Hello,

We make connectors and board hardware for builders of network switches, routers and servers. They want more ports per panel, so we need a 2x1 stacked SFP cage: two ports, one above the other, with the press-fit connector that serves both. Please design it for 300,000 a year. This is a cheap product, and buyers compare us on price.

Both ports must take any module to INF-8074 and SFF-8432. Each opening is 14.0 x 8.95 mm, and a module measures 47.5 mm from its stop to its rear end. Technicians swap modules by hand from the front with the power on, at least 100 times. Pushing one in may take 34 N, and pulling out a released one 12.5 N. A latched module must withstand a 90 N pull.

The panel opening is 15.6 mm wide and 25.3 mm high, with its lower edge 0.55 mm below the board's top face. The cage must ground to it on all four sides. The host board is 1.6 mm thick. Our customers press the whole unit in with one stroke of a flat tool, without solder and with no more than 1,000 N. Their finished plated holes are 1.05 mm for shields and 0.46 mm for signals. The rest of the footprint is yours.

Keep the unit within 70 mm from mouth to rear and 25 g, as one board may carry two dozen.

Each contact carries up to 0.5 A, and the data pairs run at 5 Gbit/s. The surroundings range from -40 to +85 °C. Each module gives off up to 1.5 W into the host's airflow of about 1.5 m/s. Air holes may be 3 mm across at most, to keep radiation in. Plastics must be rated V-0.

We have stamping, moulding, plating, machining and assembly under one roof, and the usual suppliers of castings, turned and etched parts, wire forms, springs and fasteners.

Regards,
Product management

## Design

Sizes are in mm. x runs back from the mouth and z up from the board.

**What the panel and the press leave us**

The panel is 15.6 wide and a port 14.0, which leaves 0.8 a side for a wall and a grounding spring. There are three main loads: 90 N pulling on a latch, 34 N pushing a module against the connector, and up to 1,000 N from the press.

**Two ports in one opening**

1. **Thin sheet for the shield.** A die-cast zinc box with 0.8 walls would fill the opening and leave no room for springs. It has about 4,800 mm² of wall, so it would weigh 4,800 x 0.8 x 0.0067 = 26 g before vents, without a connector. Nickel silver strip 0.25 thick leaves a gap of 0.55. Eighteen fingers stand 0.8 out, so the panel presses each in by about 0.25.

2. **Modules belly to belly.** An SFP latches on its underside. Two upright modules would need latch room twice, once between the ports and once under the lower one. With the lower module upside down, both latches share one hollow separator. The same 0.55 gap above and below gives a cage 24.2 high. Less two ports and two sheets, 5.8 remains for the separator. With both tongues fully pressed, about 1.0 is left between their lips.

3. **A shell open below, with two covers.** The separator's tabs pass through slits in the walls. To let them in, each wall springs out by 1.3, which a closed box could not do. The shell is therefore an inverted U. A bottom cover closes the lower port and a rear cover closes the back. Ten ramped lances on the shell snap into windows in the covers.

**Holding and freeing a module**

4. **The latch is a piece of its own.** Tongues cut from the separator's decks would save a piece. But releasing a module takes an estimated 5.4 N at the lip, which gives 5.4 x 8.7 / (5.0 x 0.28² / 6) = 720 MPa at the tongue's root. That calls for full-hard 301 strip, which we bend at four thicknesses, while the separator's folds have an inside radius of only 0.3. So the separator is half-hard 304, 0.25 thick, and a U of 301, 0.28 thick, sits inside it with a tongue on each arm. The arms are formed 6° wider than they sit, so they press on the decks and on the modules.

5. **The pull goes straight to the walls.** The latch post bears on the straight front edge of a triangular hole. Each arm has a window that hooks over a bridge sheared from the deck at x = 13.4, in line with the front wall tabs at 13.5.

**Forty paths down to the board**

6. **Ten wafers, not forty loose terminals.** The longest terminal has about 16 of straight leg, 0.7 x 0.2 in section. Even with both ends held, it buckles at 4π²EI/L² = 8 N. There are 53 press-fit pins, so the press allowance averages 19 N each. Moulding four terminals into a plastic wafer holds them by webs at most 6 apart. Ten wafers, 0.78 thick, stand at the card's pitch of 0.8.

7. **The roof drives the tails.** The tool presses the shell's roof, the roof presses the housing, and the housing presses a rib on each wafer. Four tails at 19 N on about 4.4 mm² of rib give 17 MPa. On top of the roof, the rear cover's flange would stand 0.25 high and a catch for it 0.28, and a flat tool would need relief for both. So the flange tucks under the roof, into a recess in the housing, and four catches at the sides hold the cover. The recess leaves 1.0 of the housing's roof above the last of the ribs, where it is otherwise 1.3. The flange fills it to within about 0.02, so this part too is squeezed and hardly bent. The roof's end also drives the cover's three pins, and the flange's bend sees about 57 x 0.43 / (13.4 x 0.25² / 6) = 175 MPa.

8. **Two lead frames.** If all wafers were alike, neighbouring holes would lie 0.8 apart. Setting the tails 0.55 forward or back by turns puts them at least 1.36 apart. The eight rows end at x = 58.95, and this sets the cage's length.

9. **The contact beam.** A card 1.0 thick bends each phosphor bronze beam by 0.38, for an estimated 0.7 N. The highest stress is about 6 x 0.7 x 5.8 / (0.2 x 0.58²) = 360 MPa. Gold plating is for the repeated matings.

10. **PPS-GF40 for housing and wafers.** It is stiff, suits 85 °C and is available in V-0 grades. With no soldering, it never sees reflow heat. Slots in the wafers bare the terminals to air, which raises the pairs' impedance toward 100 ohms.

**Making it at 300,000 a year**

- Shell, covers, separator and latch spring: progressive dies. Each piece keeps one thickness. The latch spring bends across the grain. The separator is electropolished to remove its burr.
- Terminals: stamped and plated as two lead frames, four to a frame. The ties are cut after moulding.
- Wafers: moulded round the lead frames, both in the same tool. They stop 0.55 short of the rear cover, which leaves room for the gate's vestige.
- Housing: a straight-pull mould along the ports, so slots, grooves, side channels and the flange's recess all run that way, with draft.
- Bought in: strip, resin and plating materials only. There are no fasteners.

**Putting it together**

1. Spring the shell's walls apart, raise the separator between them, let the walls close, and fold the eight tabs flat.
2. Pinch the latch spring and slide it in from behind until its windows snap over the bridges.
3. Snap on the bottom cover from below, over the shell's pins.
4. Push the wafers into the housing one by one, the two kinds by turns, until each arm snaps in.
5. Slide the connector in from the rear. Inward tabs on the shell run into its side channels and keep it from dropping out.
6. Snap on the rear cover, with its flange under the roof.

**Against the brief**

- Ports: drawn at 14.0 x 8.95, but not shown to keep that height. The latch spring bows each deck into its port by an estimated 0.1, which would leave 8.85. This is to be gauged, and the decks formed inward to make up for it if need be. Ahead of x = 47.8 only the connector's nose is fixed in a module's path, and the module's open end takes it with only about 0.05 to spare at the shoulder, so seating is to be tested.
- Panel grounding: met by size, with fingers on all four sides, provided the panel's inner face lies near x = 6.6, where they stand highest. The lower ones hang 0.8 below the board's top face as far as x = 6.7, so the board must start behind them.
- Depth: met, 60.55 of the 70 allowed. Mass: met, 21 g of 25.
- Pressing with a flat tool: met by size, provided the tool stays behind the roof's fingers, which stand 0.8 above it as far as x = 6.7. From there back, it meets only the roof. The limit of 1,000 N, into the given holes: to be tested.
- Hand forces, and the connector's hold against a push of 34 N: to be tested. Twenty beams at 0.7 N and a friction of 0.3 make 4 N, and the latch adds to that.
- 90 N pull: to be tested, and the tightest point. The strip behind the spring's window is flat for 1.075, and the first 0.5 of the bend drops only 0.1, so it carries too. Together they see about 90 x 5.1 / 8 / (0.28 x 1.575² / 6) = 500 MPa, and full-hard 301 yields from about 965 MPa. If a deck's four tabs share the load, each bears on the square part of its slit with at least 22.5 / (0.2 x 0.25) = 450 MPa. If only the front two carry it, that doubles, which may dent the nickel silver. Each tab's share must be worked out before release, and each deck given a further pair ahead of these if the slits would yield.
- 100 matings: to be tested. For swaps with the power on, all beams bear at x = 41.6, so the module card's stepped pads set the order, ground first.
- 0.5 A: to be tested. The longest terminal has about 30 milliohms in its metal alone, so it gives off 8 mW.
- 5 Gbit/s: to be tested. The pairs are estimated at 89 to 110 ohms.
- Temperature range, and cooling at 1.5 W a module: to be tested.
- Air holes: met, 2.0 against 3. The four windows left by the shell's inward tabs are 3.8 long, though, and the slits beside the fingers 6.75, so shielding needs a test. If the windows leak, they must shrink to 3 or less, with narrower tabs.
- V-0: to be confirmed for the chosen grade, at walls down to about 0.25.
- Price: not costed. A separate latch spring costs one more die.

Other trade-offs: the separator's nose overhangs its front tabs by nearly 13, so a module forced in askew can flex it. That stays open: its stiffness is to be calculated, and tabs nearer the mouth would shorten the overhang. The housing's melt meets in the edge of its roof, which is only pressed. No spring pushes a released module out.

design.py (build123d, millimetres) builds the pieces and their assembly, and ends with product, the parts list, where each made piece names the folder of its shop programs. Its other words: bodies: what moves as one, the first standing still; joins: how the copies of a body hold; flexible: thin and springy; order: each copy with the way it comes from, and how far; show: about six seconds of the product at work; stands: false if it is held, hung or bolted down; mounted: what a wall, door or bench holds; set: formed after fitting; part_of: the larger machine; limbs: a latch, tab or flap that bends as part of its piece; yearly: how many are made in a year; spec: the ratings, loads, sizes and flows of such a product.

FILE: design.py
"""2x1 stacked SFP cage with its press-fit connector."""
from math import ceil, cos, radians, sin, tan

from build123d import *


# x runs back from the mouth, and z up from the host board.
T, R = 0.25, 0.3  # sheet, inside bend radius
BEND = R + T
FIT, SNUG, PLAY = 0.02, 0.05, 0.15  # clearance in guides, at stops, and elsewhere

# SFP module and cage (INF-8074, SFF-8432)
PORT_W, PORT_H = 14.0, 8.95
MODULE_H, SEAT = 8.55, 47.5  # its stop bears on the mouth, and its rear end lies at SEAT
PORT_L, CLEAR_X = 48.8, SEAT + 0.3  # to the connector's body; just behind the longest module
LATCH_X = SEAT - 45.0  # square face of its latch post
CARD_X, CARD_W, CARD_T, CARD_UP = SEAT - 3.2, 9.2, 1.0, 2.25  # the card is 0.9 to 1.1 thick
PITCH, WAYS, STAGGER = 0.8, 10, 0.2  # pads; the card's two rows are set off either way by STAGGER

# Shell. A formed strip is given as: straight, bend angle, straight, ...
SEPARATOR_H = 5.8
L, W, H = 60.0, PORT_W + 2 * T, 2 * (PORT_H + T) + SEPARATOR_H
MID = H / 2
VENT_D, VENT_X, VENT_PITCH, VENT_Y, VENTS = 2.0, 11.5, 8.5, 3.85, 6
COLUMNS, BETWEEN = (VENT_X, 19.3, 27.3, 35.8, 44.2, 53.0), (15.6, 23.2, 32.3, 39.9, 48.8)
WALL_VENTS = {21.7: COLUMNS[:4], 18.0: BETWEEN[:4], 12.3: COLUMNS, 6.6: COLUMNS[1:], 4.0: BETWEEN}
NOTCH_H, NOTCH_DEEP = 2.0, 0.4  # half way up both ends
NICKS, NICK_D = (48.2, 50.7), 0.5
LIP_L = 3.0  # the walls stand on the floor for this length
FINGER, FINGER_W, FINGER_X = (0.3, 22, 0.45, -15, 4.55), 1.0, 1.15  # stands out 0.8 to the panel, whose opening of 15.6 x 25.3 presses it 0.25
SLIT, SLIT_END, FINGER_CUT = 0.5, 7.4, 6.95
FINGER_YS = (-4.15, 0, 4.15)
FINGER_ZS = [MID + side * z for z in (1.65, 5.7, 9.15) for side in (-1, 1)]
KEY, KEY_W, KEY_WINDOW = (0.1, -90, 0.85), 3.0, (3.8, 2.4)  # inward tabs that carry the connector
KEY_FEET = ((48.5, 19.7), (53.5, 16.8))
KEYS = [(max(x - KEY_W / 2, CLEAR_X), x + KEY_W / 2, z) for x, z in KEY_FEET]  # the front one is cut back to clear the module
LANCE_L, LANCE_W, LANCE_RISE = 1.2, 1.4, 15  # catches for both covers: plain ramps
PIN_XS = [11.0 + 7.65 * i for i in range(5)]
PIN, SHOULDER_W = (2.75, 1.25, 0.7, 0.6), 1.7  # length, width, neck, eye: for plated holes of 1.05

# Bottom cover
COVER_Y, TOE_IN = W / 2 - R, 1.5  # where the side bends of both covers begin; degrees past square, so that their flanges press on the shell
FLOOR_L, FLANGE_X, FLANGE_H = 46.0, 7.6, 2.85
EAR_XS, EAR_W, EAR_H = (11.2, 20.6, 35.9), 3.8, 3.75
CATCH_Z = 2.8  # bearing edge of its windows
WINDOW_L, EAR_WINDOW_W, RELIEF_D = 1.5, 1.7, 0.35
PIN_SLOT_L, LAST_SLOT_L, PIN_SLOT_IN = 2.0, 3.8, 0.2
PIN_SLOTS = [(x - PIN_SLOT_L / 2, PIN_SLOT_L) for x in PIN_XS[:-1]]
PIN_SLOTS += [(PIN_XS[-1] + PIN_SLOT_L / 2 - LAST_SLOT_L, LAST_SLOT_L)]

# Rear cover
COVER_Z = H - T - BEND  # where its top bend begins: the top flange tucks under the roof, so that a flat tool meets only the roof
TUCK_X = 58.5  # front edge of the top flange
LAP_X, LAP_Y, LAP_Z = 55.6, COVER_Y - T, COVER_Z - T  # the flanges stop short of the corners
CATCH_X, CATCH_ZS, LAP_WINDOW_W = 57.4, (6.7, 19.3), 1.9
MITRE_SIDE = 1.8
REAR_PIN_YS = (-3.0, 0, 3.0)

# Latch separator
FACE_H, DECK_Z, DECK_W = SEPARATOR_H - 2 * BEND, (SEPARATOR_H - T) / 2, PORT_W - 0.1
DECK_L = 39.5  # ends before the SFP connector's face, which lies 37.5 to 40 behind the mouth
GAP_L, GAP_W, FACE_NOTCH = 11.0, 5.7, 0.95  # opening for each tongue
TAB, TAB_W, TAB_XS = (FIT, 90, 0.65), 1.5, (13.5, 26.8)  # level with the decks, the upper ones folded up
TAB_SLIT = 0.48  # each tab is folded over its outer edge
BRIDGE_X, BRIDGE_L, BRIDGE_W, BRIDGE_H = 13.4, 4.0, 2.0, 0.3  # sheared inward from each deck, it takes the pull on the latch

# Latch spring: both tongues, on a U between the decks. It is a piece of its own, as spring strip can't take the separator's folds
SPRING_T = 0.28  # 0.011 inch strip
SPRING_X, SPRING_W, SPRING_R = 15.5, DECK_W - 0.1, 4 * SPRING_T  # where its bends begin
SPRING_Z, WEB_H = DECK_Z - (T + SPRING_T) / 2, SEPARATOR_H - 2 * (T + SPRING_T + SPRING_R)
PRELOAD = 6.0  # degrees: each arm is formed this much wider than it sits against its deck, and presses on a module with 1.5 to 7 N
TONGUE_X, TONGUE_W, SHOULDER_X, ROOT_R = 9.0, 5.0, 9.9, 0.8  # SFP latch tongue: 5.1 at most
TONGUE = (0.3, 11, 6.52, -72, 0.6)  # the crest stands 1.05 above the deck; the lip ends 0.2 below the deck, just behind the face
HOLE_X, HOLE_W, HOLE_L, HOLE_R = LATCH_X - PLAY, 3.45, 4.2, 0.3
LATCH_SWING = 8.0  # degrees: clears a latch post 0.75 high

DRAFT, WALL = 0.5, 1.4
BODY_W, BODY_H, BACK = PORT_W - 0.1, H - T - SNUG, L + R - SNUG
NOSE_X, NOSE_W, NOSE_OVER, NOSE_CHAMFER = DECK_L + PLAY, 11.3, 2.2, 0.4  # an SFP's shoulder lies 2.25 or more from its card's middle
CARD_ZS = [MID + side * ((SEPARATOR_H + PORT_H - MODULE_H + CARD_T) / 2 + CARD_UP) for side in (-1, 1)]
SLOT_W, SLOT_H, SLOT_END, LEAD_IN = CARD_W + 0.25, CARD_T + 0.2, CARD_X + 0.5, 0.3
GROOVE_W, GROOVE_H, GROOVE_Z, COMB_END = 0.42, 1.0, 0.9, 47.8  # a groove for each beam, with plastic between them: about 110 ohms a pair
FUNNEL_W, FUNNEL_TAPER = 0.56, 2  # behind the slot it opens toward the wafer
ROOM_W, RAIL_H, TUNNEL_H, HOLLOW_H = 8.3, 2.0, 3.0, 5.0  # rails at the foot of the room hold the pack of wafers
KEY_CHANNEL, CORE_H, CORE_TOPS = 1.5, 3.4, (5.0, 9.8, 14.6)
POST_X, POST_Y, POST_D, POST_L, POST_TIP = 58.1, 6.1, 1.5, 3.3, 1.0  # for plain holes of 1.55

# Wafers and contacts
ROWS = [(z, side) for z in CARD_ZS for side in (-1, 1)]  # card, and the side of it that the beam touches
WAFER_YS, WAFER_T = [(i - (WAYS - 1) / 2) * PITCH for i in range(WAYS)], PITCH - FIT
WAFER_X, WAFER_Z, WAFER_TOP = PORT_L + 1.0, 0.8, 22.0
WAFER_BACK = BACK - 0.5  # leaves room before the rear cover for the gate's vestige
RIB_W, RIB_H = 0.54, 0.6  # on top: it runs in its own groove in the roof, which presses the wafer into the board
TENON_Z, TENON_W, TENON_H, TENON_TAPER = 2.2, 0.54, 1.8, 4  # at the foot: it stands in its own slot in the front wall
AIR_W, AIR_L, WEB = 1.2, 6.0, 0.9  # air slots along the contacts: about 89 to 96 ohms a pair
HOOK_X, ARM_H, BARB_H, BARB_L = 42.6, 0.8, 0.4, 0.9  # a snap arm reaches forward into the nose
LEAF, LEAD_W, LEAD_Z, LEAD_CORNER = 0.2, 0.7, 1.0, 1.2
LEAD_X, LEAD_PITCH = 51.5, 2.3  # the last tails lie 1.5 from the rear cover's pins
CONTACT_X, HEAD = SEAT - 5.9, 1.0  # where the beam bears on its pad; length of each ramp
BEAM_ZS, TIP_Z = (0.58, 0.03, 0.62), 0.8  # neck, crest and tip from the card's middle: a card spreads each beam by 0.38, at 0.7 N
ANCHOR, ANCHOR_Z = (1.8, 1.3), 0.2
TAIL, TAIL_SET = (2.1, 0.58, 0.34, 0.25), 0.55  # for plated holes of 0.46; set forward and back by turns, so that they lie 1.36 apart or more
CONTACTS = dict(zip("ABCDEFGH", [(row, way) for way in (-1, 1) for row in range(len(ROWS))]))  # row, and the way its tail is set
JOG_X, JOG_ANGLE, JOG_R = WAFER_X - 0.8, 15, 0.6
JOG_RUN = (STAGGER - 2 * (JOG_R + LEAF / 2) * (1 - cos(radians(JOG_ANGLE)))) / sin(radians(JOG_ANGLE))

FROM_LEFT, FROM_FOOT, FROM_CORNER = (Align.MIN, Align.CENTER), (Align.CENTER, Align.MIN), (Align.MIN, Align.MIN)


def strip(runs, width, t=T, r=R):
    """A formed strip whose middle plane leaves the origin along +x; positive bends turn to +z."""
    with BuildPart() as p:
        with BuildSketch(Plane.XZ):
            with BuildLine():
                run = Line((0, t / 2), (runs[0], t / 2))
                for angle, length in zip(runs[1::2], runs[2::2]):
                    arc = JernArc(run @ 1, run % 1, r if angle > 0 else r + t, angle)
                    run = PolarLine(arc @ 1, length, direction=arc % 1)
                offset(amount=t, side=Side.RIGHT)
            make_face()
        extrude(amount=width / 2, both=True)
    return p.part


def fold(length, t=T, r=R):
    """A right-angle bend along +x, round the x axis from +z to -y."""
    with BuildPart() as p:
        with BuildSketch(Plane.YZ):
            Circle(r + t)
            Circle(r, mode=Mode.SUBTRACT)
            Rectangle(r + t, r + t, align=(Align.MAX, Align.MIN), mode=Mode.INTERSECT)
        extrude(amount=length)
    return p.part


def panel(sketch, *formed, t=T):
    """A flat face of sheet about z = 0, with strips at their places."""
    with BuildPart() as p:
        extrude(sketch, t / 2, dir=(0, 0, 1), both=True)
        for shape, places in formed:
            with Locations(*places):
                add(shape)
    return p.part


def needle_eye(length, width, neck, eye):
    """A press-fit pin that hangs from y = 0."""
    with BuildSketch() as s:
        with BuildLine():
            root = Line((0, 0), (neck / 2, 0))
            stem = Line(root @ 1, (neck / 2, -0.12 * length))
            beam = ThreePointArc(stem @ 1, (width / 2, -0.48 * length), (neck / 2, -0.84 * length))
            Polyline(beam @ 1, (neck / 6, -length), (0, -length))
            mirror(about=Plane.YZ)
        make_face()
        with Locations((0, -0.48 * length)):
            Ellipse(eye / 2, 0.3 * length, mode=Mode.SUBTRACT)
    return s.sketch


def finger_opening():
    with BuildSketch() as s:
        with Locations(((FINGER_X + SLIT_END) / 2, 0)), GridLocations(0, FINGER_W + SLIT, 1, 2):
            SlotCenterToCenter(SLIT_END - FINGER_X, SLIT)
        with Locations((FINGER_X, 0)):
            Rectangle(FINGER_CUT - FINGER_X, FINGER_W, align=FROM_LEFT)
    return s.sketch


def catch_window(width):
    """Its bearing edge lies on x = 0, with relieved corners."""
    with BuildSketch() as s:
        Rectangle(WINDOW_L, width, align=FROM_LEFT)
        with Locations((RELIEF_D / 2, 0)), GridLocations(0, width, 1, 2):
            Circle(RELIEF_D / 2)
    return s.sketch


# Roots of the formed strips, each in the plane of its face
FLAT_FINGERS = [Location((FINGER_X, y)) for y in FINGER_YS]
WALL_FINGERS = [Location((FINGER_X, z)) for z in FINGER_ZS]
WALL_KEYS = [(Location(((start + end) / 2, z), 90), end - start) for start, end, z in KEYS]
WALL_LANCES = [Location((CATCH_X + LANCE_L, z), 180) for z in CATCH_ZS]
WALL_LANCES += [Location((x, CATCH_Z - LANCE_L), 90) for x in EAR_XS]
TONGUE_ROOT, BRIDGE_ROOT = Location((TONGUE_X, 0), 180), Location((BRIDGE_X, -BRIDGE_L / 2), 90)
TAB_ROOTS = [Location((x, side * DECK_W / 2), side * 90) for x in TAB_XS for side in (-1, 1)]


def roof_face():
    with BuildSketch() as s:
        Rectangle(L, W - 2 * BEND, align=FROM_LEFT)
        with Locations((VENT_X + (VENTS - 1) / 2 * VENT_PITCH, 0)):
            with GridLocations(VENT_PITCH, 0, VENTS, 1):
                Circle(VENT_D / 2, mode=Mode.SUBTRACT)
            with GridLocations(VENT_PITCH, 2 * VENT_Y, VENTS - 1, 2):
                Circle(VENT_D / 2, mode=Mode.SUBTRACT)
        with Locations(*[(0, y) for y in FINGER_YS]):
            add(finger_opening(), mode=Mode.SUBTRACT)
    return s.sketch


def wall_face():
    with BuildSketch() as s:
        Polygon((0, T), (LIP_L, T), (LIP_L, BEND), (FLOOR_L + T, BEND), (FLOOR_L + T, T), (L, T),
                (L, H - BEND), (0, H - BEND), align=None)
        with Locations(*[(x, 0) for x in PIN_XS]):
            Rectangle(SHOULDER_W, BEND, align=FROM_FOOT)
            add(needle_eye(*PIN))
        with Locations((0, MID), (L, MID)):
            RectangleRounded(2 * NOTCH_DEEP, NOTCH_H, T / 2, mode=Mode.SUBTRACT)
        with Locations(*[(x, T) for x in NICKS]):
            Circle(NICK_D / 2, mode=Mode.SUBTRACT)
        with Locations(*[(x, z) for z, xs in WALL_VENTS.items() for x in xs]):
            Circle(VENT_D / 2, mode=Mode.SUBTRACT)
        with Locations(*[(0, z) for z in FINGER_ZS]):
            add(finger_opening(), mode=Mode.SUBTRACT)
        with Locations(*KEY_FEET):
            RectangleRounded(*KEY_WINDOW, T / 2, align=FROM_FOOT, mode=Mode.SUBTRACT)
        with Locations(*[(x, MID) for x in TAB_XS]), PolarLocations(SEPARATOR_H / 2 - T - FIT, 2, 90):
            Rectangle(TAB_SLIT, TAB_W + SNUG, align=FROM_LEFT, mode=Mode.SUBTRACT)  # the tabs' edges bear on its square ends
            with Locations((TAB_SLIT - RELIEF_D / 4, 0)), GridLocations(0, TAB_W + SNUG, 1, 2):
                Circle(RELIEF_D / 2, mode=Mode.SUBTRACT)
    return s.sketch


def lanced(face, places, length=LANCE_L, width=LANCE_W):
    with BuildSketch() as s:
        add(face)
        with Locations(*places):
            Rectangle(length, width + 2 * FIT, align=FROM_LEFT, mode=Mode.SUBTRACT)
    return s.sketch


def make_shell():
    finger, lance = strip(FINGER, FINGER_W), strip((FIT, LANCE_RISE, LANCE_L - 0.15), LANCE_W)
    wall = panel(lanced(wall_face(), WALL_LANCES), (finger, WALL_FINGERS), (lance, WALL_LANCES),
                 *[(strip(KEY, width), [root]) for root, width in WALL_KEYS])
    roof = panel(roof_face(), (finger, FLAT_FINGERS))
    with BuildPart() as p:
        with Locations(Plane.XZ.offset((W - T) / 2)):
            add(wall)
        with Locations((0, BEND - W / 2, H - BEND)):
            add(fold(L))
        mirror(about=Plane.XZ)  # far wall
        with Locations((0, 0, H - T / 2)):
            add(roof)
    return p.part


def floor_face():
    with BuildSketch() as s:
        Rectangle(FLOOR_L, 2 * COVER_Y, align=FROM_LEFT)
        Rectangle(LIP_L, W, align=FROM_LEFT)
        with Locations(*[(0, y) for y in FINGER_YS]):
            add(finger_opening(), mode=Mode.SUBTRACT)
        with Locations(*[(x, 0) for x in COLUMNS[:3]]), GridLocations(0, 2 * VENT_Y, 1, 2):
            Circle(VENT_D / 2, mode=Mode.SUBTRACT)
        with Locations(*[(x, 0) for x in BETWEEN[:3]]):
            Circle(VENT_D / 2, mode=Mode.SUBTRACT)  # middle row
        for x, length in PIN_SLOTS:
            with Locations((x, -COVER_Y), (x, COVER_Y)):
                Rectangle(length, 2 * PIN_SLOT_IN, align=FROM_LEFT, mode=Mode.SUBTRACT)
    return s.sketch


def flange_face():
    with BuildSketch() as s:
        with Locations((FLANGE_X, BEND)):
            Rectangle(FLOOR_L - FLANGE_X, FLANGE_H - BEND, align=FROM_CORNER)
        with Locations(*[(x, BEND) for x in EAR_XS]):
            Rectangle(EAR_W, EAR_H - BEND, align=FROM_FOOT)
        fillet(s.vertices().filter_by_position(Axis.Y, FLANGE_H, EAR_H), T)
        with Locations(*[Location((x, CATCH_Z), -90) for x in EAR_XS]):
            add(catch_window(EAR_WINDOW_W), mode=Mode.SUBTRACT)
    return s.sketch


def make_bottom_cover():
    floor = panel(floor_face(), (strip(FINGER, FINGER_W), FLAT_FINGERS))
    with BuildPart() as p:
        with Locations(Location((FLANGE_X, -COVER_Y, BEND), (90, 0, 0))):
            add(fold(FLOOR_L - FLANGE_X))
        for x, length in PIN_SLOTS:
            with Locations((x + length / 2, 0, 0)):
                Box(length, 2 * W, 2 * BEND, mode=Mode.SUBTRACT)
        with Locations(Plane.XZ.offset(COVER_Y + R + T / 2)):
            add(panel(flange_face()))
        mirror(about=Plane.XZ)
        with Locations(Location((0, 0, T / 2), (180, 0, 0))):
            add(floor)
    return p.part


def back_face():
    """The rear wall, in y and z."""
    with BuildSketch() as s:
        with Locations((0, T)):
            Rectangle(2 * COVER_Y, LAP_Z - T, align=FROM_FOOT)
            Rectangle(2 * LAP_Y, COVER_Z - T, align=FROM_FOOT)
        with Locations(*[(y, 0) for y in REAR_PIN_YS]):
            Rectangle(SHOULDER_W, T, align=FROM_FOOT)
            add(needle_eye(*PIN))
    return s.sketch


def side_lap_face():
    with BuildSketch() as s:
        Polygon((LAP_X, T), (L, T), (L, LAP_Z), (LAP_X, LAP_Z - MITRE_SIDE), align=None)
        fillet(s.vertices().group_by(Axis.X)[0], T)
        with Locations(*[(CATCH_X, z) for z in CATCH_ZS]):
            add(catch_window(LAP_WINDOW_W), mode=Mode.SUBTRACT)
    return s.sketch


def top_lap_face():
    with BuildSketch() as s:
        with Locations((TUCK_X, 0)):
            Rectangle(L - TUCK_X, 2 * LAP_Y, align=FROM_LEFT)
        fillet(s.vertices().group_by(Axis.X)[0], T)
    return s.sketch


def make_rear_cover():
    with BuildPart() as p:
        with Locations(Plane((L, -COVER_Y, LAP_Z), x_dir=(0, 0, -1), z_dir=(1, 0, 0))):
            add(fold(LAP_Z - T))
        with Locations((L, -COVER_Y, MID)):
            Box(2 * BEND, 2 * BEND, NOTCH_H, mode=Mode.SUBTRACT)
        with Locations(Plane.XZ.offset(COVER_Y + R + T / 2)):
            add(panel(side_lap_face()))
        mirror(about=Plane.XZ)
        with Locations(Location((L, -LAP_Y, COVER_Z), 90)):
            add(fold(2 * LAP_Y))
        with Locations((0, 0, COVER_Z + R + T / 2)):
            add(panel(top_lap_face()))
        with Locations(Plane.YZ.offset(L + R + T / 2)):
            add(panel(back_face()))
    return p.part


def deck_face():
    with BuildSketch() as s:
        with Locations((BEND, 0)):
            Rectangle(DECK_L - BEND, DECK_W, align=FROM_LEFT)
        fillet(s.vertices().group_by(Axis.X)[-1], 2 * T)
        RectangleRounded(2 * GAP_L, GAP_W, 2 * T, mode=Mode.SUBTRACT)
    return s.sketch


def front_face():
    """The face between the ports, in y and z about its middle."""
    with BuildSketch() as s:
        Rectangle(DECK_W, FACE_H)
        with GridLocations(0, SEPARATOR_H, 1, 2):
            RectangleRounded(GAP_W, 2 * FACE_NOTCH, T / 2, mode=Mode.SUBTRACT)
    return s.sketch


def bridge():
    """A strip along y, pushed down between two cuts."""
    ramp = [(-BRIDGE_L / 2, 0), (BRIDGE_H - BRIDGE_L / 2, -BRIDGE_H), (BRIDGE_L / 2 - BRIDGE_H, -BRIDGE_H), (BRIDGE_L / 2, 0)]
    with BuildPart() as p:
        with BuildSketch(Plane.YZ):
            Polygon(*[(y, z - T / 2) for y, z in ramp], *[(y, z + T / 2) for y, z in ramp[::-1]], align=None)
        extrude(amount=BRIDGE_W / 2, both=True)
    return p.part


def make_separator(tab=TAB):
    deck = panel(lanced(deck_face(), [BRIDGE_ROOT], BRIDGE_L, BRIDGE_W), (bridge(), [(BRIDGE_X, 0)]), (strip(tab, TAB_W), TAB_ROOTS))
    with BuildPart() as p:
        with Locations(Location((BEND, DECK_W / 2, FACE_H / 2), -90)):
            add(fold(DECK_W))
        Box(4 * BEND, GAP_W, SEPARATOR_H, mode=Mode.SUBTRACT)
        with Locations((0, 0, DECK_Z)):
            add(deck)
        mirror(about=Plane.XY)
        with Locations(Plane.YZ.offset(T / 2)):
            add(panel(front_face()))
    return p.part


def arm_face():
    """The wide part of the latch spring's arm: its shoulders bear under the deck, and its window takes the bridge."""
    with BuildSketch() as s:
        with Locations((TONGUE_X, 0)):
            Rectangle(SPRING_X - TONGUE_X, TONGUE_W, align=FROM_LEFT)
        with Locations((SHOULDER_X, 0)):
            Rectangle(SPRING_X - SHOULDER_X, SPRING_W, align=FROM_LEFT)
        fillet(s.vertices().group_by(Axis.X)[1], ROOT_R)
        with Locations((BRIDGE_X, 0)):
            RectangleRounded(BRIDGE_W + SNUG, BRIDGE_L + 2 * BEND, BEND, mode=Mode.SUBTRACT)
    return s.sketch


def latch_hole():
    """Takes the SFP latch post, 2.65 x 2.6."""
    with BuildSketch() as s:
        Polygon((HOLE_X, -HOLE_W / 2), (HOLE_X + HOLE_L, 0), (HOLE_X, HOLE_W / 2), align=None)
        fillet(s.vertices(), HOLE_R)
    return s.sketch

def make_latch_spring():
    arm = panel(arm_face(), (strip(TONGUE, TONGUE_W, SPRING_T, SPRING_R), [TONGUE_ROOT]), t=SPRING_T)
    with BuildPart() as p:
        with Locations(Location((SPRING_X, -SPRING_W / 2, WEB_H / 2), 90)):
            add(fold(SPRING_W, SPRING_T, SPRING_R))
        with Locations((0, 0, SPRING_Z)):
            add(arm)
        extrude(latch_hole(), SEPARATOR_H, dir=(0, 0, 1), mode=Mode.SUBTRACT)
        mirror(about=Plane.XY)
        with Locations((SPRING_X + SPRING_R + SPRING_T / 2, 0)):
            Box(SPRING_T, SPRING_W, WEB_H)
    return p.part

def lead_path(row):
    """The middle line of a contact's body, from the root of its beam to its anchor."""
    card, side = ROWS[row]
    x, z = LEAD_X + row * LEAD_PITCH, card + side * LEAD_Z
    return [(WAFER_X, z), (x - LEAD_CORNER, z), (x, z - LEAD_CORNER), (x, ANCHOR_Z)]


def contact_face(row, way):
    card, side = ROWS[row]
    path = lead_path(row)
    beam = [(WAFER_X, LEAD_Z - LEAD_W / 2), *zip((CONTACT_X + HEAD, CONTACT_X, CONTACT_X - HEAD), BEAM_ZS),
            (CONTACT_X - HEAD, TIP_Z), (WAFER_X, LEAD_Z + LEAD_W / 2)]
    with BuildSketch() as s:
        Polygon(*[(x, card + side * z) for x, z in beam[::-side]], align=None)
        fillet(s.vertices().filter_by_position(Axis.X, CONTACT_X, CONTACT_X + HEAD), 0.6)
        with BuildLine():
            FilletPolyline(*path, radius=LEAD_W)
        trace(line_width=LEAD_W)
        with Locations(path[-1]):
            Rectangle(*ANCHOR, align=FROM_FOOT)  # its shoulders bear in the wafer
            with Locations((way * TAIL_SET, 0)):
                add(needle_eye(*TAIL))
    return s.sketch


def jog(row):
    """Sets the beam over to its row of pads."""
    angle = JOG_ANGLE * ROWS[row][1]
    return BACK - JOG_X, angle, JOG_RUN, -angle, JOG_X - NOSE_X


def make_contact(row, way):
    with BuildPart() as p:
        with BuildSketch(Plane.XZ):
            add(contact_face(row, way))
        extrude(amount=PITCH, both=True)
        with Locations(Plane((BACK, 0, 0), x_dir=(-1, 0, 0), z_dir=(0, 1, 0))):
            add(strip(jog(row), 2 * H, LEAF, JOG_R), mode=Mode.INTERSECT)
    return p.part


def air_slots(row):
    """Middle, length and angle of each slot that bares a contact's body."""
    path = [Vector(point) for point in lead_path(row)]
    path[0].X += WEB / 2
    path[-1].Y += ANCHOR[1] + WEB / 2
    for start, end in zip(path, path[1:]):
        run = end - start
        count = ceil(run.length / AIR_L) if run.length > AIR_W + WEB else 0
        for i in range(count):
            yield start + run * (i + 0.5) / count, run.length / count - WEB, -run.get_angle(Vector(1, 0))


def drafted(width, height, length, corner=0, taper=DRAFT):
    """A block that narrows along +z."""
    with BuildPart() as p:
        Box(width, height, length, align=(Align.CENTER, Align.CENTER, Align.MIN))
        draft(p.faces().filter_by(Axis.Z, reverse=True), Plane.XY, taper)
        if corner:
            fillet(p.edges().group_by(Axis.Z)[1], corner)
    return p.part


def facing(way, x, z, y=0):
    """A plane across the housing that looks back (1) or to the mouth (-1)."""
    return Plane((x, y, z), x_dir=(0, way, 0), z_dir=(way, 0, 0))


def wafer_guides(play=0):
    """A wafer's tapered rib and tenon or, with play, the groove and slot that take them."""
    with BuildPart() as p:
        with Locations(facing(-1, BACK, WAFER_TOP)):
            add(drafted(RIB_W + play, 2 * RIB_H, BACK - WAFER_X))
        with Locations(facing(-1, WAFER_X, TENON_Z)):
            add(drafted(TENON_W + play, TENON_H + play, WAFER_X - PORT_L, taper=TENON_TAPER))
    return p.part


def make_wafer():
    top, hook = MID + HOLLOW_H / 2 - 2 * SNUG, HOOK_X - SNUG
    with BuildPart() as p:
        with BuildSketch(Plane.XZ) as s:
            with Locations((WAFER_X, WAFER_Z)):
                Rectangle(WAFER_BACK - WAFER_X, WAFER_TOP - WAFER_Z, align=FROM_CORNER)
            Polygon((WAFER_X, top - ARM_H), (WAFER_X, top), (hook, top), (hook, top + BARB_H), (hook - BARB_L, top - 0.1),
                    (hook - BARB_L, top - ARM_H), align=None)
            fillet(s.vertices().filter_by_position(Axis.Y, top - ARM_H - FIT, top - ARM_H + FIT).sort_by(Axis.X)[-1], ARM_H / 2)
            for row in range(len(ROWS)):
                for middle, length, angle in air_slots(row):
                    with Locations(middle):
                        SlotOverall(length, AIR_W, rotation=angle, mode=Mode.SUBTRACT)
        extrude(amount=WAFER_T / 2, both=True)
        add(wafer_guides())
        split(bisect_by=Plane.YZ.offset(WAFER_BACK), keep=Keep.BOTTOM)
        for row in range(len(ROWS)):
            add(make_contact(row, 1), mode=Mode.SUBTRACT)
    return p.part


def beam_places(way, x):
    return [facing(way, x, z + side * GROOVE_Z, y + side * STAGGER) for z, side in ROWS for y in WAFER_YS]


def wafer_room():
    """The housing's hollow for the wafers, their beams and snap arms, open behind and below."""
    depth = BACK - WAFER_X
    grow = 2 * depth * tan(radians(DRAFT))
    with BuildPart() as p:
        with Locations(facing(-1, BACK, (WAFER_TOP + RAIL_H) / 2)):
            add(drafted(ROOM_W + grow, WAFER_TOP - RAIL_H + PLAY + grow, depth))
        with Locations(facing(-1, BACK, 0)):
            Box(WAYS * PITCH + FIT, 2 * RAIL_H, depth, align=(Align.CENTER, Align.CENTER, Align.MIN))
            add(drafted(ROOM_W + grow, 2 * (RAIL_H + LEAD_IN), 2 * LEAD_IN, taper=25))  # lead-in between the rails
        with Locations(*[(0, y) for y in WAFER_YS]):
            add(wafer_guides(FIT))
        with Locations(facing(-1, WAFER_X, MID)):
            add(drafted(ROOM_W, HOLLOW_H, WAFER_X - HOOK_X))
        with Locations(*[facing(-1, WAFER_X, z) for z in CARD_ZS]):
            add(drafted(ROOM_W, TUNNEL_H, WAFER_X - COMB_END))
            add(drafted(ROOM_W, SLOT_H + PLAY, WAFER_X - SLOT_END))
        with Locations(*beam_places(-1, COMB_END)):
            add(drafted(FUNNEL_W, GROOVE_H, COMB_END - SLOT_END, taper=FUNNEL_TAPER))
    return p.part


def make_housing():
    span, nose_l, slot_l = CARD_ZS[1] - CARD_ZS[0], PORT_L - NOSE_X, SLOT_END - NOSE_X
    # Side channels (top, height, end): two take the shell's inward tabs, three core the walls out
    channels = [(z + KEY[0] + BEND + PLAY + 0.1, KEY_CHANNEL, end + SNUG) for _, end, z in KEYS]
    channels += [(top, CORE_H, POST_X - WALL) for top in CORE_TOPS]
    with BuildPart() as p:
        with Locations(facing(-1, PORT_L, MID)):
            add(drafted(NOSE_W, span + 2 * NOSE_OVER, nose_l))
        chamfer(p.edges().group_by(Axis.X)[0].filter_by(Axis.Y), NOSE_CHAMFER)
        for way, length in ((1, BACK - POST_X), (-1, POST_X - PORT_L)):
            with Locations(facing(way, POST_X, BODY_H / 2)):
                add(drafted(BODY_W, BODY_H, length, R))  # its round edges clear the shell's bends
        for top, height, end in channels:
            with Locations(facing(1, PORT_L, top - height / 2)), GridLocations(BODY_W, 0, 2, 1):
                add(drafted(BODY_W - NOSE_W, height, end - PORT_L, 0.3), mode=Mode.SUBTRACT)
        with Locations(facing(-1, BACK, BODY_H)):  # recess for the rear cover's top flange, with a lead-in that clears its bend
            add(drafted(2 * W, 2 * (T + FIT), BACK - TUCK_X + PLAY), mode=Mode.SUBTRACT)
            add(drafted(2 * W, 2 * (T + LEAD_IN), 2 * LEAD_IN, taper=30), mode=Mode.SUBTRACT)
        with Locations(facing(1, NOSE_X, MID)):  # its floor is the ledge for the wafers' barbs
            add(drafted(NOSE_W - 2 * WALL, span - TUNNEL_H - 2 * WALL, HOOK_X - NOSE_X, 0.3), mode=Mode.SUBTRACT)
        # Slots for the SFP 20-pad card, with a lead-in and a groove for each beam
        with Locations(*[facing(1, NOSE_X, z) for z in CARD_ZS]):
            add(drafted(SLOT_W, SLOT_H, slot_l), mode=Mode.SUBTRACT)
            add(drafted(SLOT_W + 2 * LEAD_IN, SLOT_H + 2 * LEAD_IN, 2 * LEAD_IN, taper=30), mode=Mode.SUBTRACT)
        with Locations(*beam_places(1, NOSE_X)):
            add(drafted(GROOVE_W, GROOVE_H, slot_l), mode=Mode.SUBTRACT)
        add(wafer_room(), mode=Mode.SUBTRACT)
        with BuildSketch(Plane.XZ.offset(POST_Y)):
            with Locations((POST_X, 0)):
                Polygon((0, T), (0, -POST_L), (POST_D / 3, -POST_L), (POST_D / 2, POST_TIP - POST_L), (POST_D / 2, T), align=None)
        post = revolve(axis=Axis((POST_X, -POST_Y, 0), (0, 0, 1)))
        mirror(post, Plane.XZ)  # far post
    return p.part


if __name__ == "__main__":
    board = Location((0, 0, POST_L))
    stack = [board * Location((0, y, 0)) for y in WAFER_YS]
    wafer, contacts = make_wafer(), {name: make_contact(*kind) for name, kind in CONTACTS.items()}
    assembly = Compound(children=[
        board * make_shell(),  # Shell-1
        board * make_bottom_cover(),  # Bottom cover-1
        board * make_rear_cover(),  # Rear cover-1
        board * Location((0, 0, MID)) * make_separator(),  # Latch separator-1
        board * Location((0, 0, MID)) * make_latch_spring(),  # Latch spring-1
        board * make_housing(),  # Connector housing-1
        *[place * wafer for place in stack],  # Wafer
        *[place * contacts["A"] for place in stack[::2]],  # Contact A
        *[place * contacts["B"] for place in stack[::2]],  # Contact B
        *[place * contacts["C"] for place in stack[::2]],  # Contact C
        *[place * contacts["D"] for place in stack[::2]],  # Contact D
        *[place * contacts["E"] for place in stack[1::2]],  # Contact E
        *[place * contacts["F"] for place in stack[1::2]],  # Contact F
        *[place * contacts["G"] for place in stack[1::2]],  # Contact G
        *[place * contacts["H"] for place in stack[1::2]],  # Contact H
    ])

WAFERS = {f"Wafer-{i + 1}": [f"Contact {c}-{i // 2 + 1}" for c in ("ABCD", "EFGH")[i % 2]] for i in range(WAYS)}
product = {
    "name": "2x1 stacked SFP cage with press-fit connector",
    "yearly": 300000,
    "pieces": {
        # Shell, covers and separator are of half-hard strip; the grades name no temper
        "Shell": {"folder": "shell", "material": "nickel silver", "finish": "nickel silver"},
        "Bottom cover": {"folder": "bottom_cover", "material": "nickel silver", "finish": "nickel silver"},
        "Rear cover": {"folder": "rear_cover", "material": "nickel silver", "finish": "nickel silver"},
        "Latch separator": {"folder": "separator", "material": "stainless steel 304", "finish": "stainless steel", "set": True},
        "Latch spring": {"folder": "latch_spring", "material": "stainless spring steel 301", "finish": "stainless steel", "flexible": True},
        "Connector housing": {"folder": "housing", "material": "PPS-GF40", "finish": "black plastic"},
        "Wafer": {"folder": "wafer", "material": "PPS-GF40", "finish": "black plastic"},
        # Contacts A to D are one lead frame and E to H another, whose ties are cut once the wafer is moulded round it
        **{f"Contact {c}": {"folder": f"contact_{c.lower()}", "material": "phosphor bronze", "finish": "gold"} for c in CONTACTS},
    },
    "bodies": {"cage": ["Shell-1"]},
    # The separator's tabs are folded over, not upset
    "joins": [["Latch separator-1", "Shell-1", "stake"], ["Latch spring-1", "Latch separator-1", "snap"],
              ["Bottom cover-1", "Shell-1", "snap"], ["Rear cover-1", "Shell-1", "snap"],
              *[[wafer, "Connector housing-1", "snap"] for wafer in WAFERS],
              *[[wafer, contact, "overmould"] for wafer, frame in WAFERS.items() for contact in frame]],
    "limbs": [{"name": name, "of": "Latch spring-1",
               "box": [[0, -SPRING_W, min(side, 5 * side)], [SPRING_X - T, SPRING_W, max(side, 5 * side)]],
               "at": [SPRING_X - T, 0, POST_L + MID + side * SPRING_Z], "axis": [0, -side, 0], "range": [0, LATCH_SWING]}
              for name, side in (("upper latch", 1), ("lower latch", -1))],
    "order": [
        {"put": ["Shell-1"]},
        {"put": ["Latch separator-1"], "from": [0, 0, -1], "travel": 22},  # the walls are sprung 1.3 apart a side and close over its straight tabs
        {"put": ["Latch spring-1"], "from": [1, 0, 0], "travel": 62},  # pinched, until its windows snap over the bridges
        {"put": ["Bottom cover-1"], "from": [0, 0, -1], "travel": 8},
        {"group": "connector", "steps": [
            {"put": ["Connector housing-1"]},
            # Each wafer is moulded round its lead frame, not pushed on
            *[step for wafer, frame in WAFERS.items() for step in (
                {"group": wafer.lower(), "steps": [{"put": frame}, {"put": [wafer], "from": [0, 1, 0], "travel": 2}]},
                {"put": [f"@{wafer.lower()}"], "from": [1, 0, 0], "travel": 22})]]},  # one by one along its groove, until its arm snaps in
        {"put": ["@connector"], "from": [1, 0, 0], "travel": 24},
        {"put": ["Rear cover-1"], "from": [1, 0, 0], "travel": 8},
    ],
    "show": [{"move": {"upper latch": LATCH_SWING}, "seconds": 2}, {"move": {"upper latch": 0}, "seconds": 1},
             {"move": {"lower latch": LATCH_SWING}, "seconds": 2}, {"move": {"lower latch": 0}, "seconds": 1}],
    "stands": False, "mounted": ["Shell-1", "Rear cover-1", "Connector housing-1"], "part_of": "network switch",  # pins and posts stand in its board
    "spec": {"mates": [["Shell-1", "SFP cage"]], "size": [60.5, 16.1, 28.3], "grams": 21,
             "amps": {f"Contact {c}-1": 0.5 for c in CONTACTS},
             "loads": [{"on": "Latch spring-1", "newtons": 90, "way": [-1, 0, 0], "at": [HOLE_X, 0, POST_L + MID + DECK_Z]},
                       {"on": "Connector housing-1", "newtons": 34, "way": [1, 0, 0], "at": [NOSE_X, 0, POST_L + CARD_ZS[1]]}]},
}
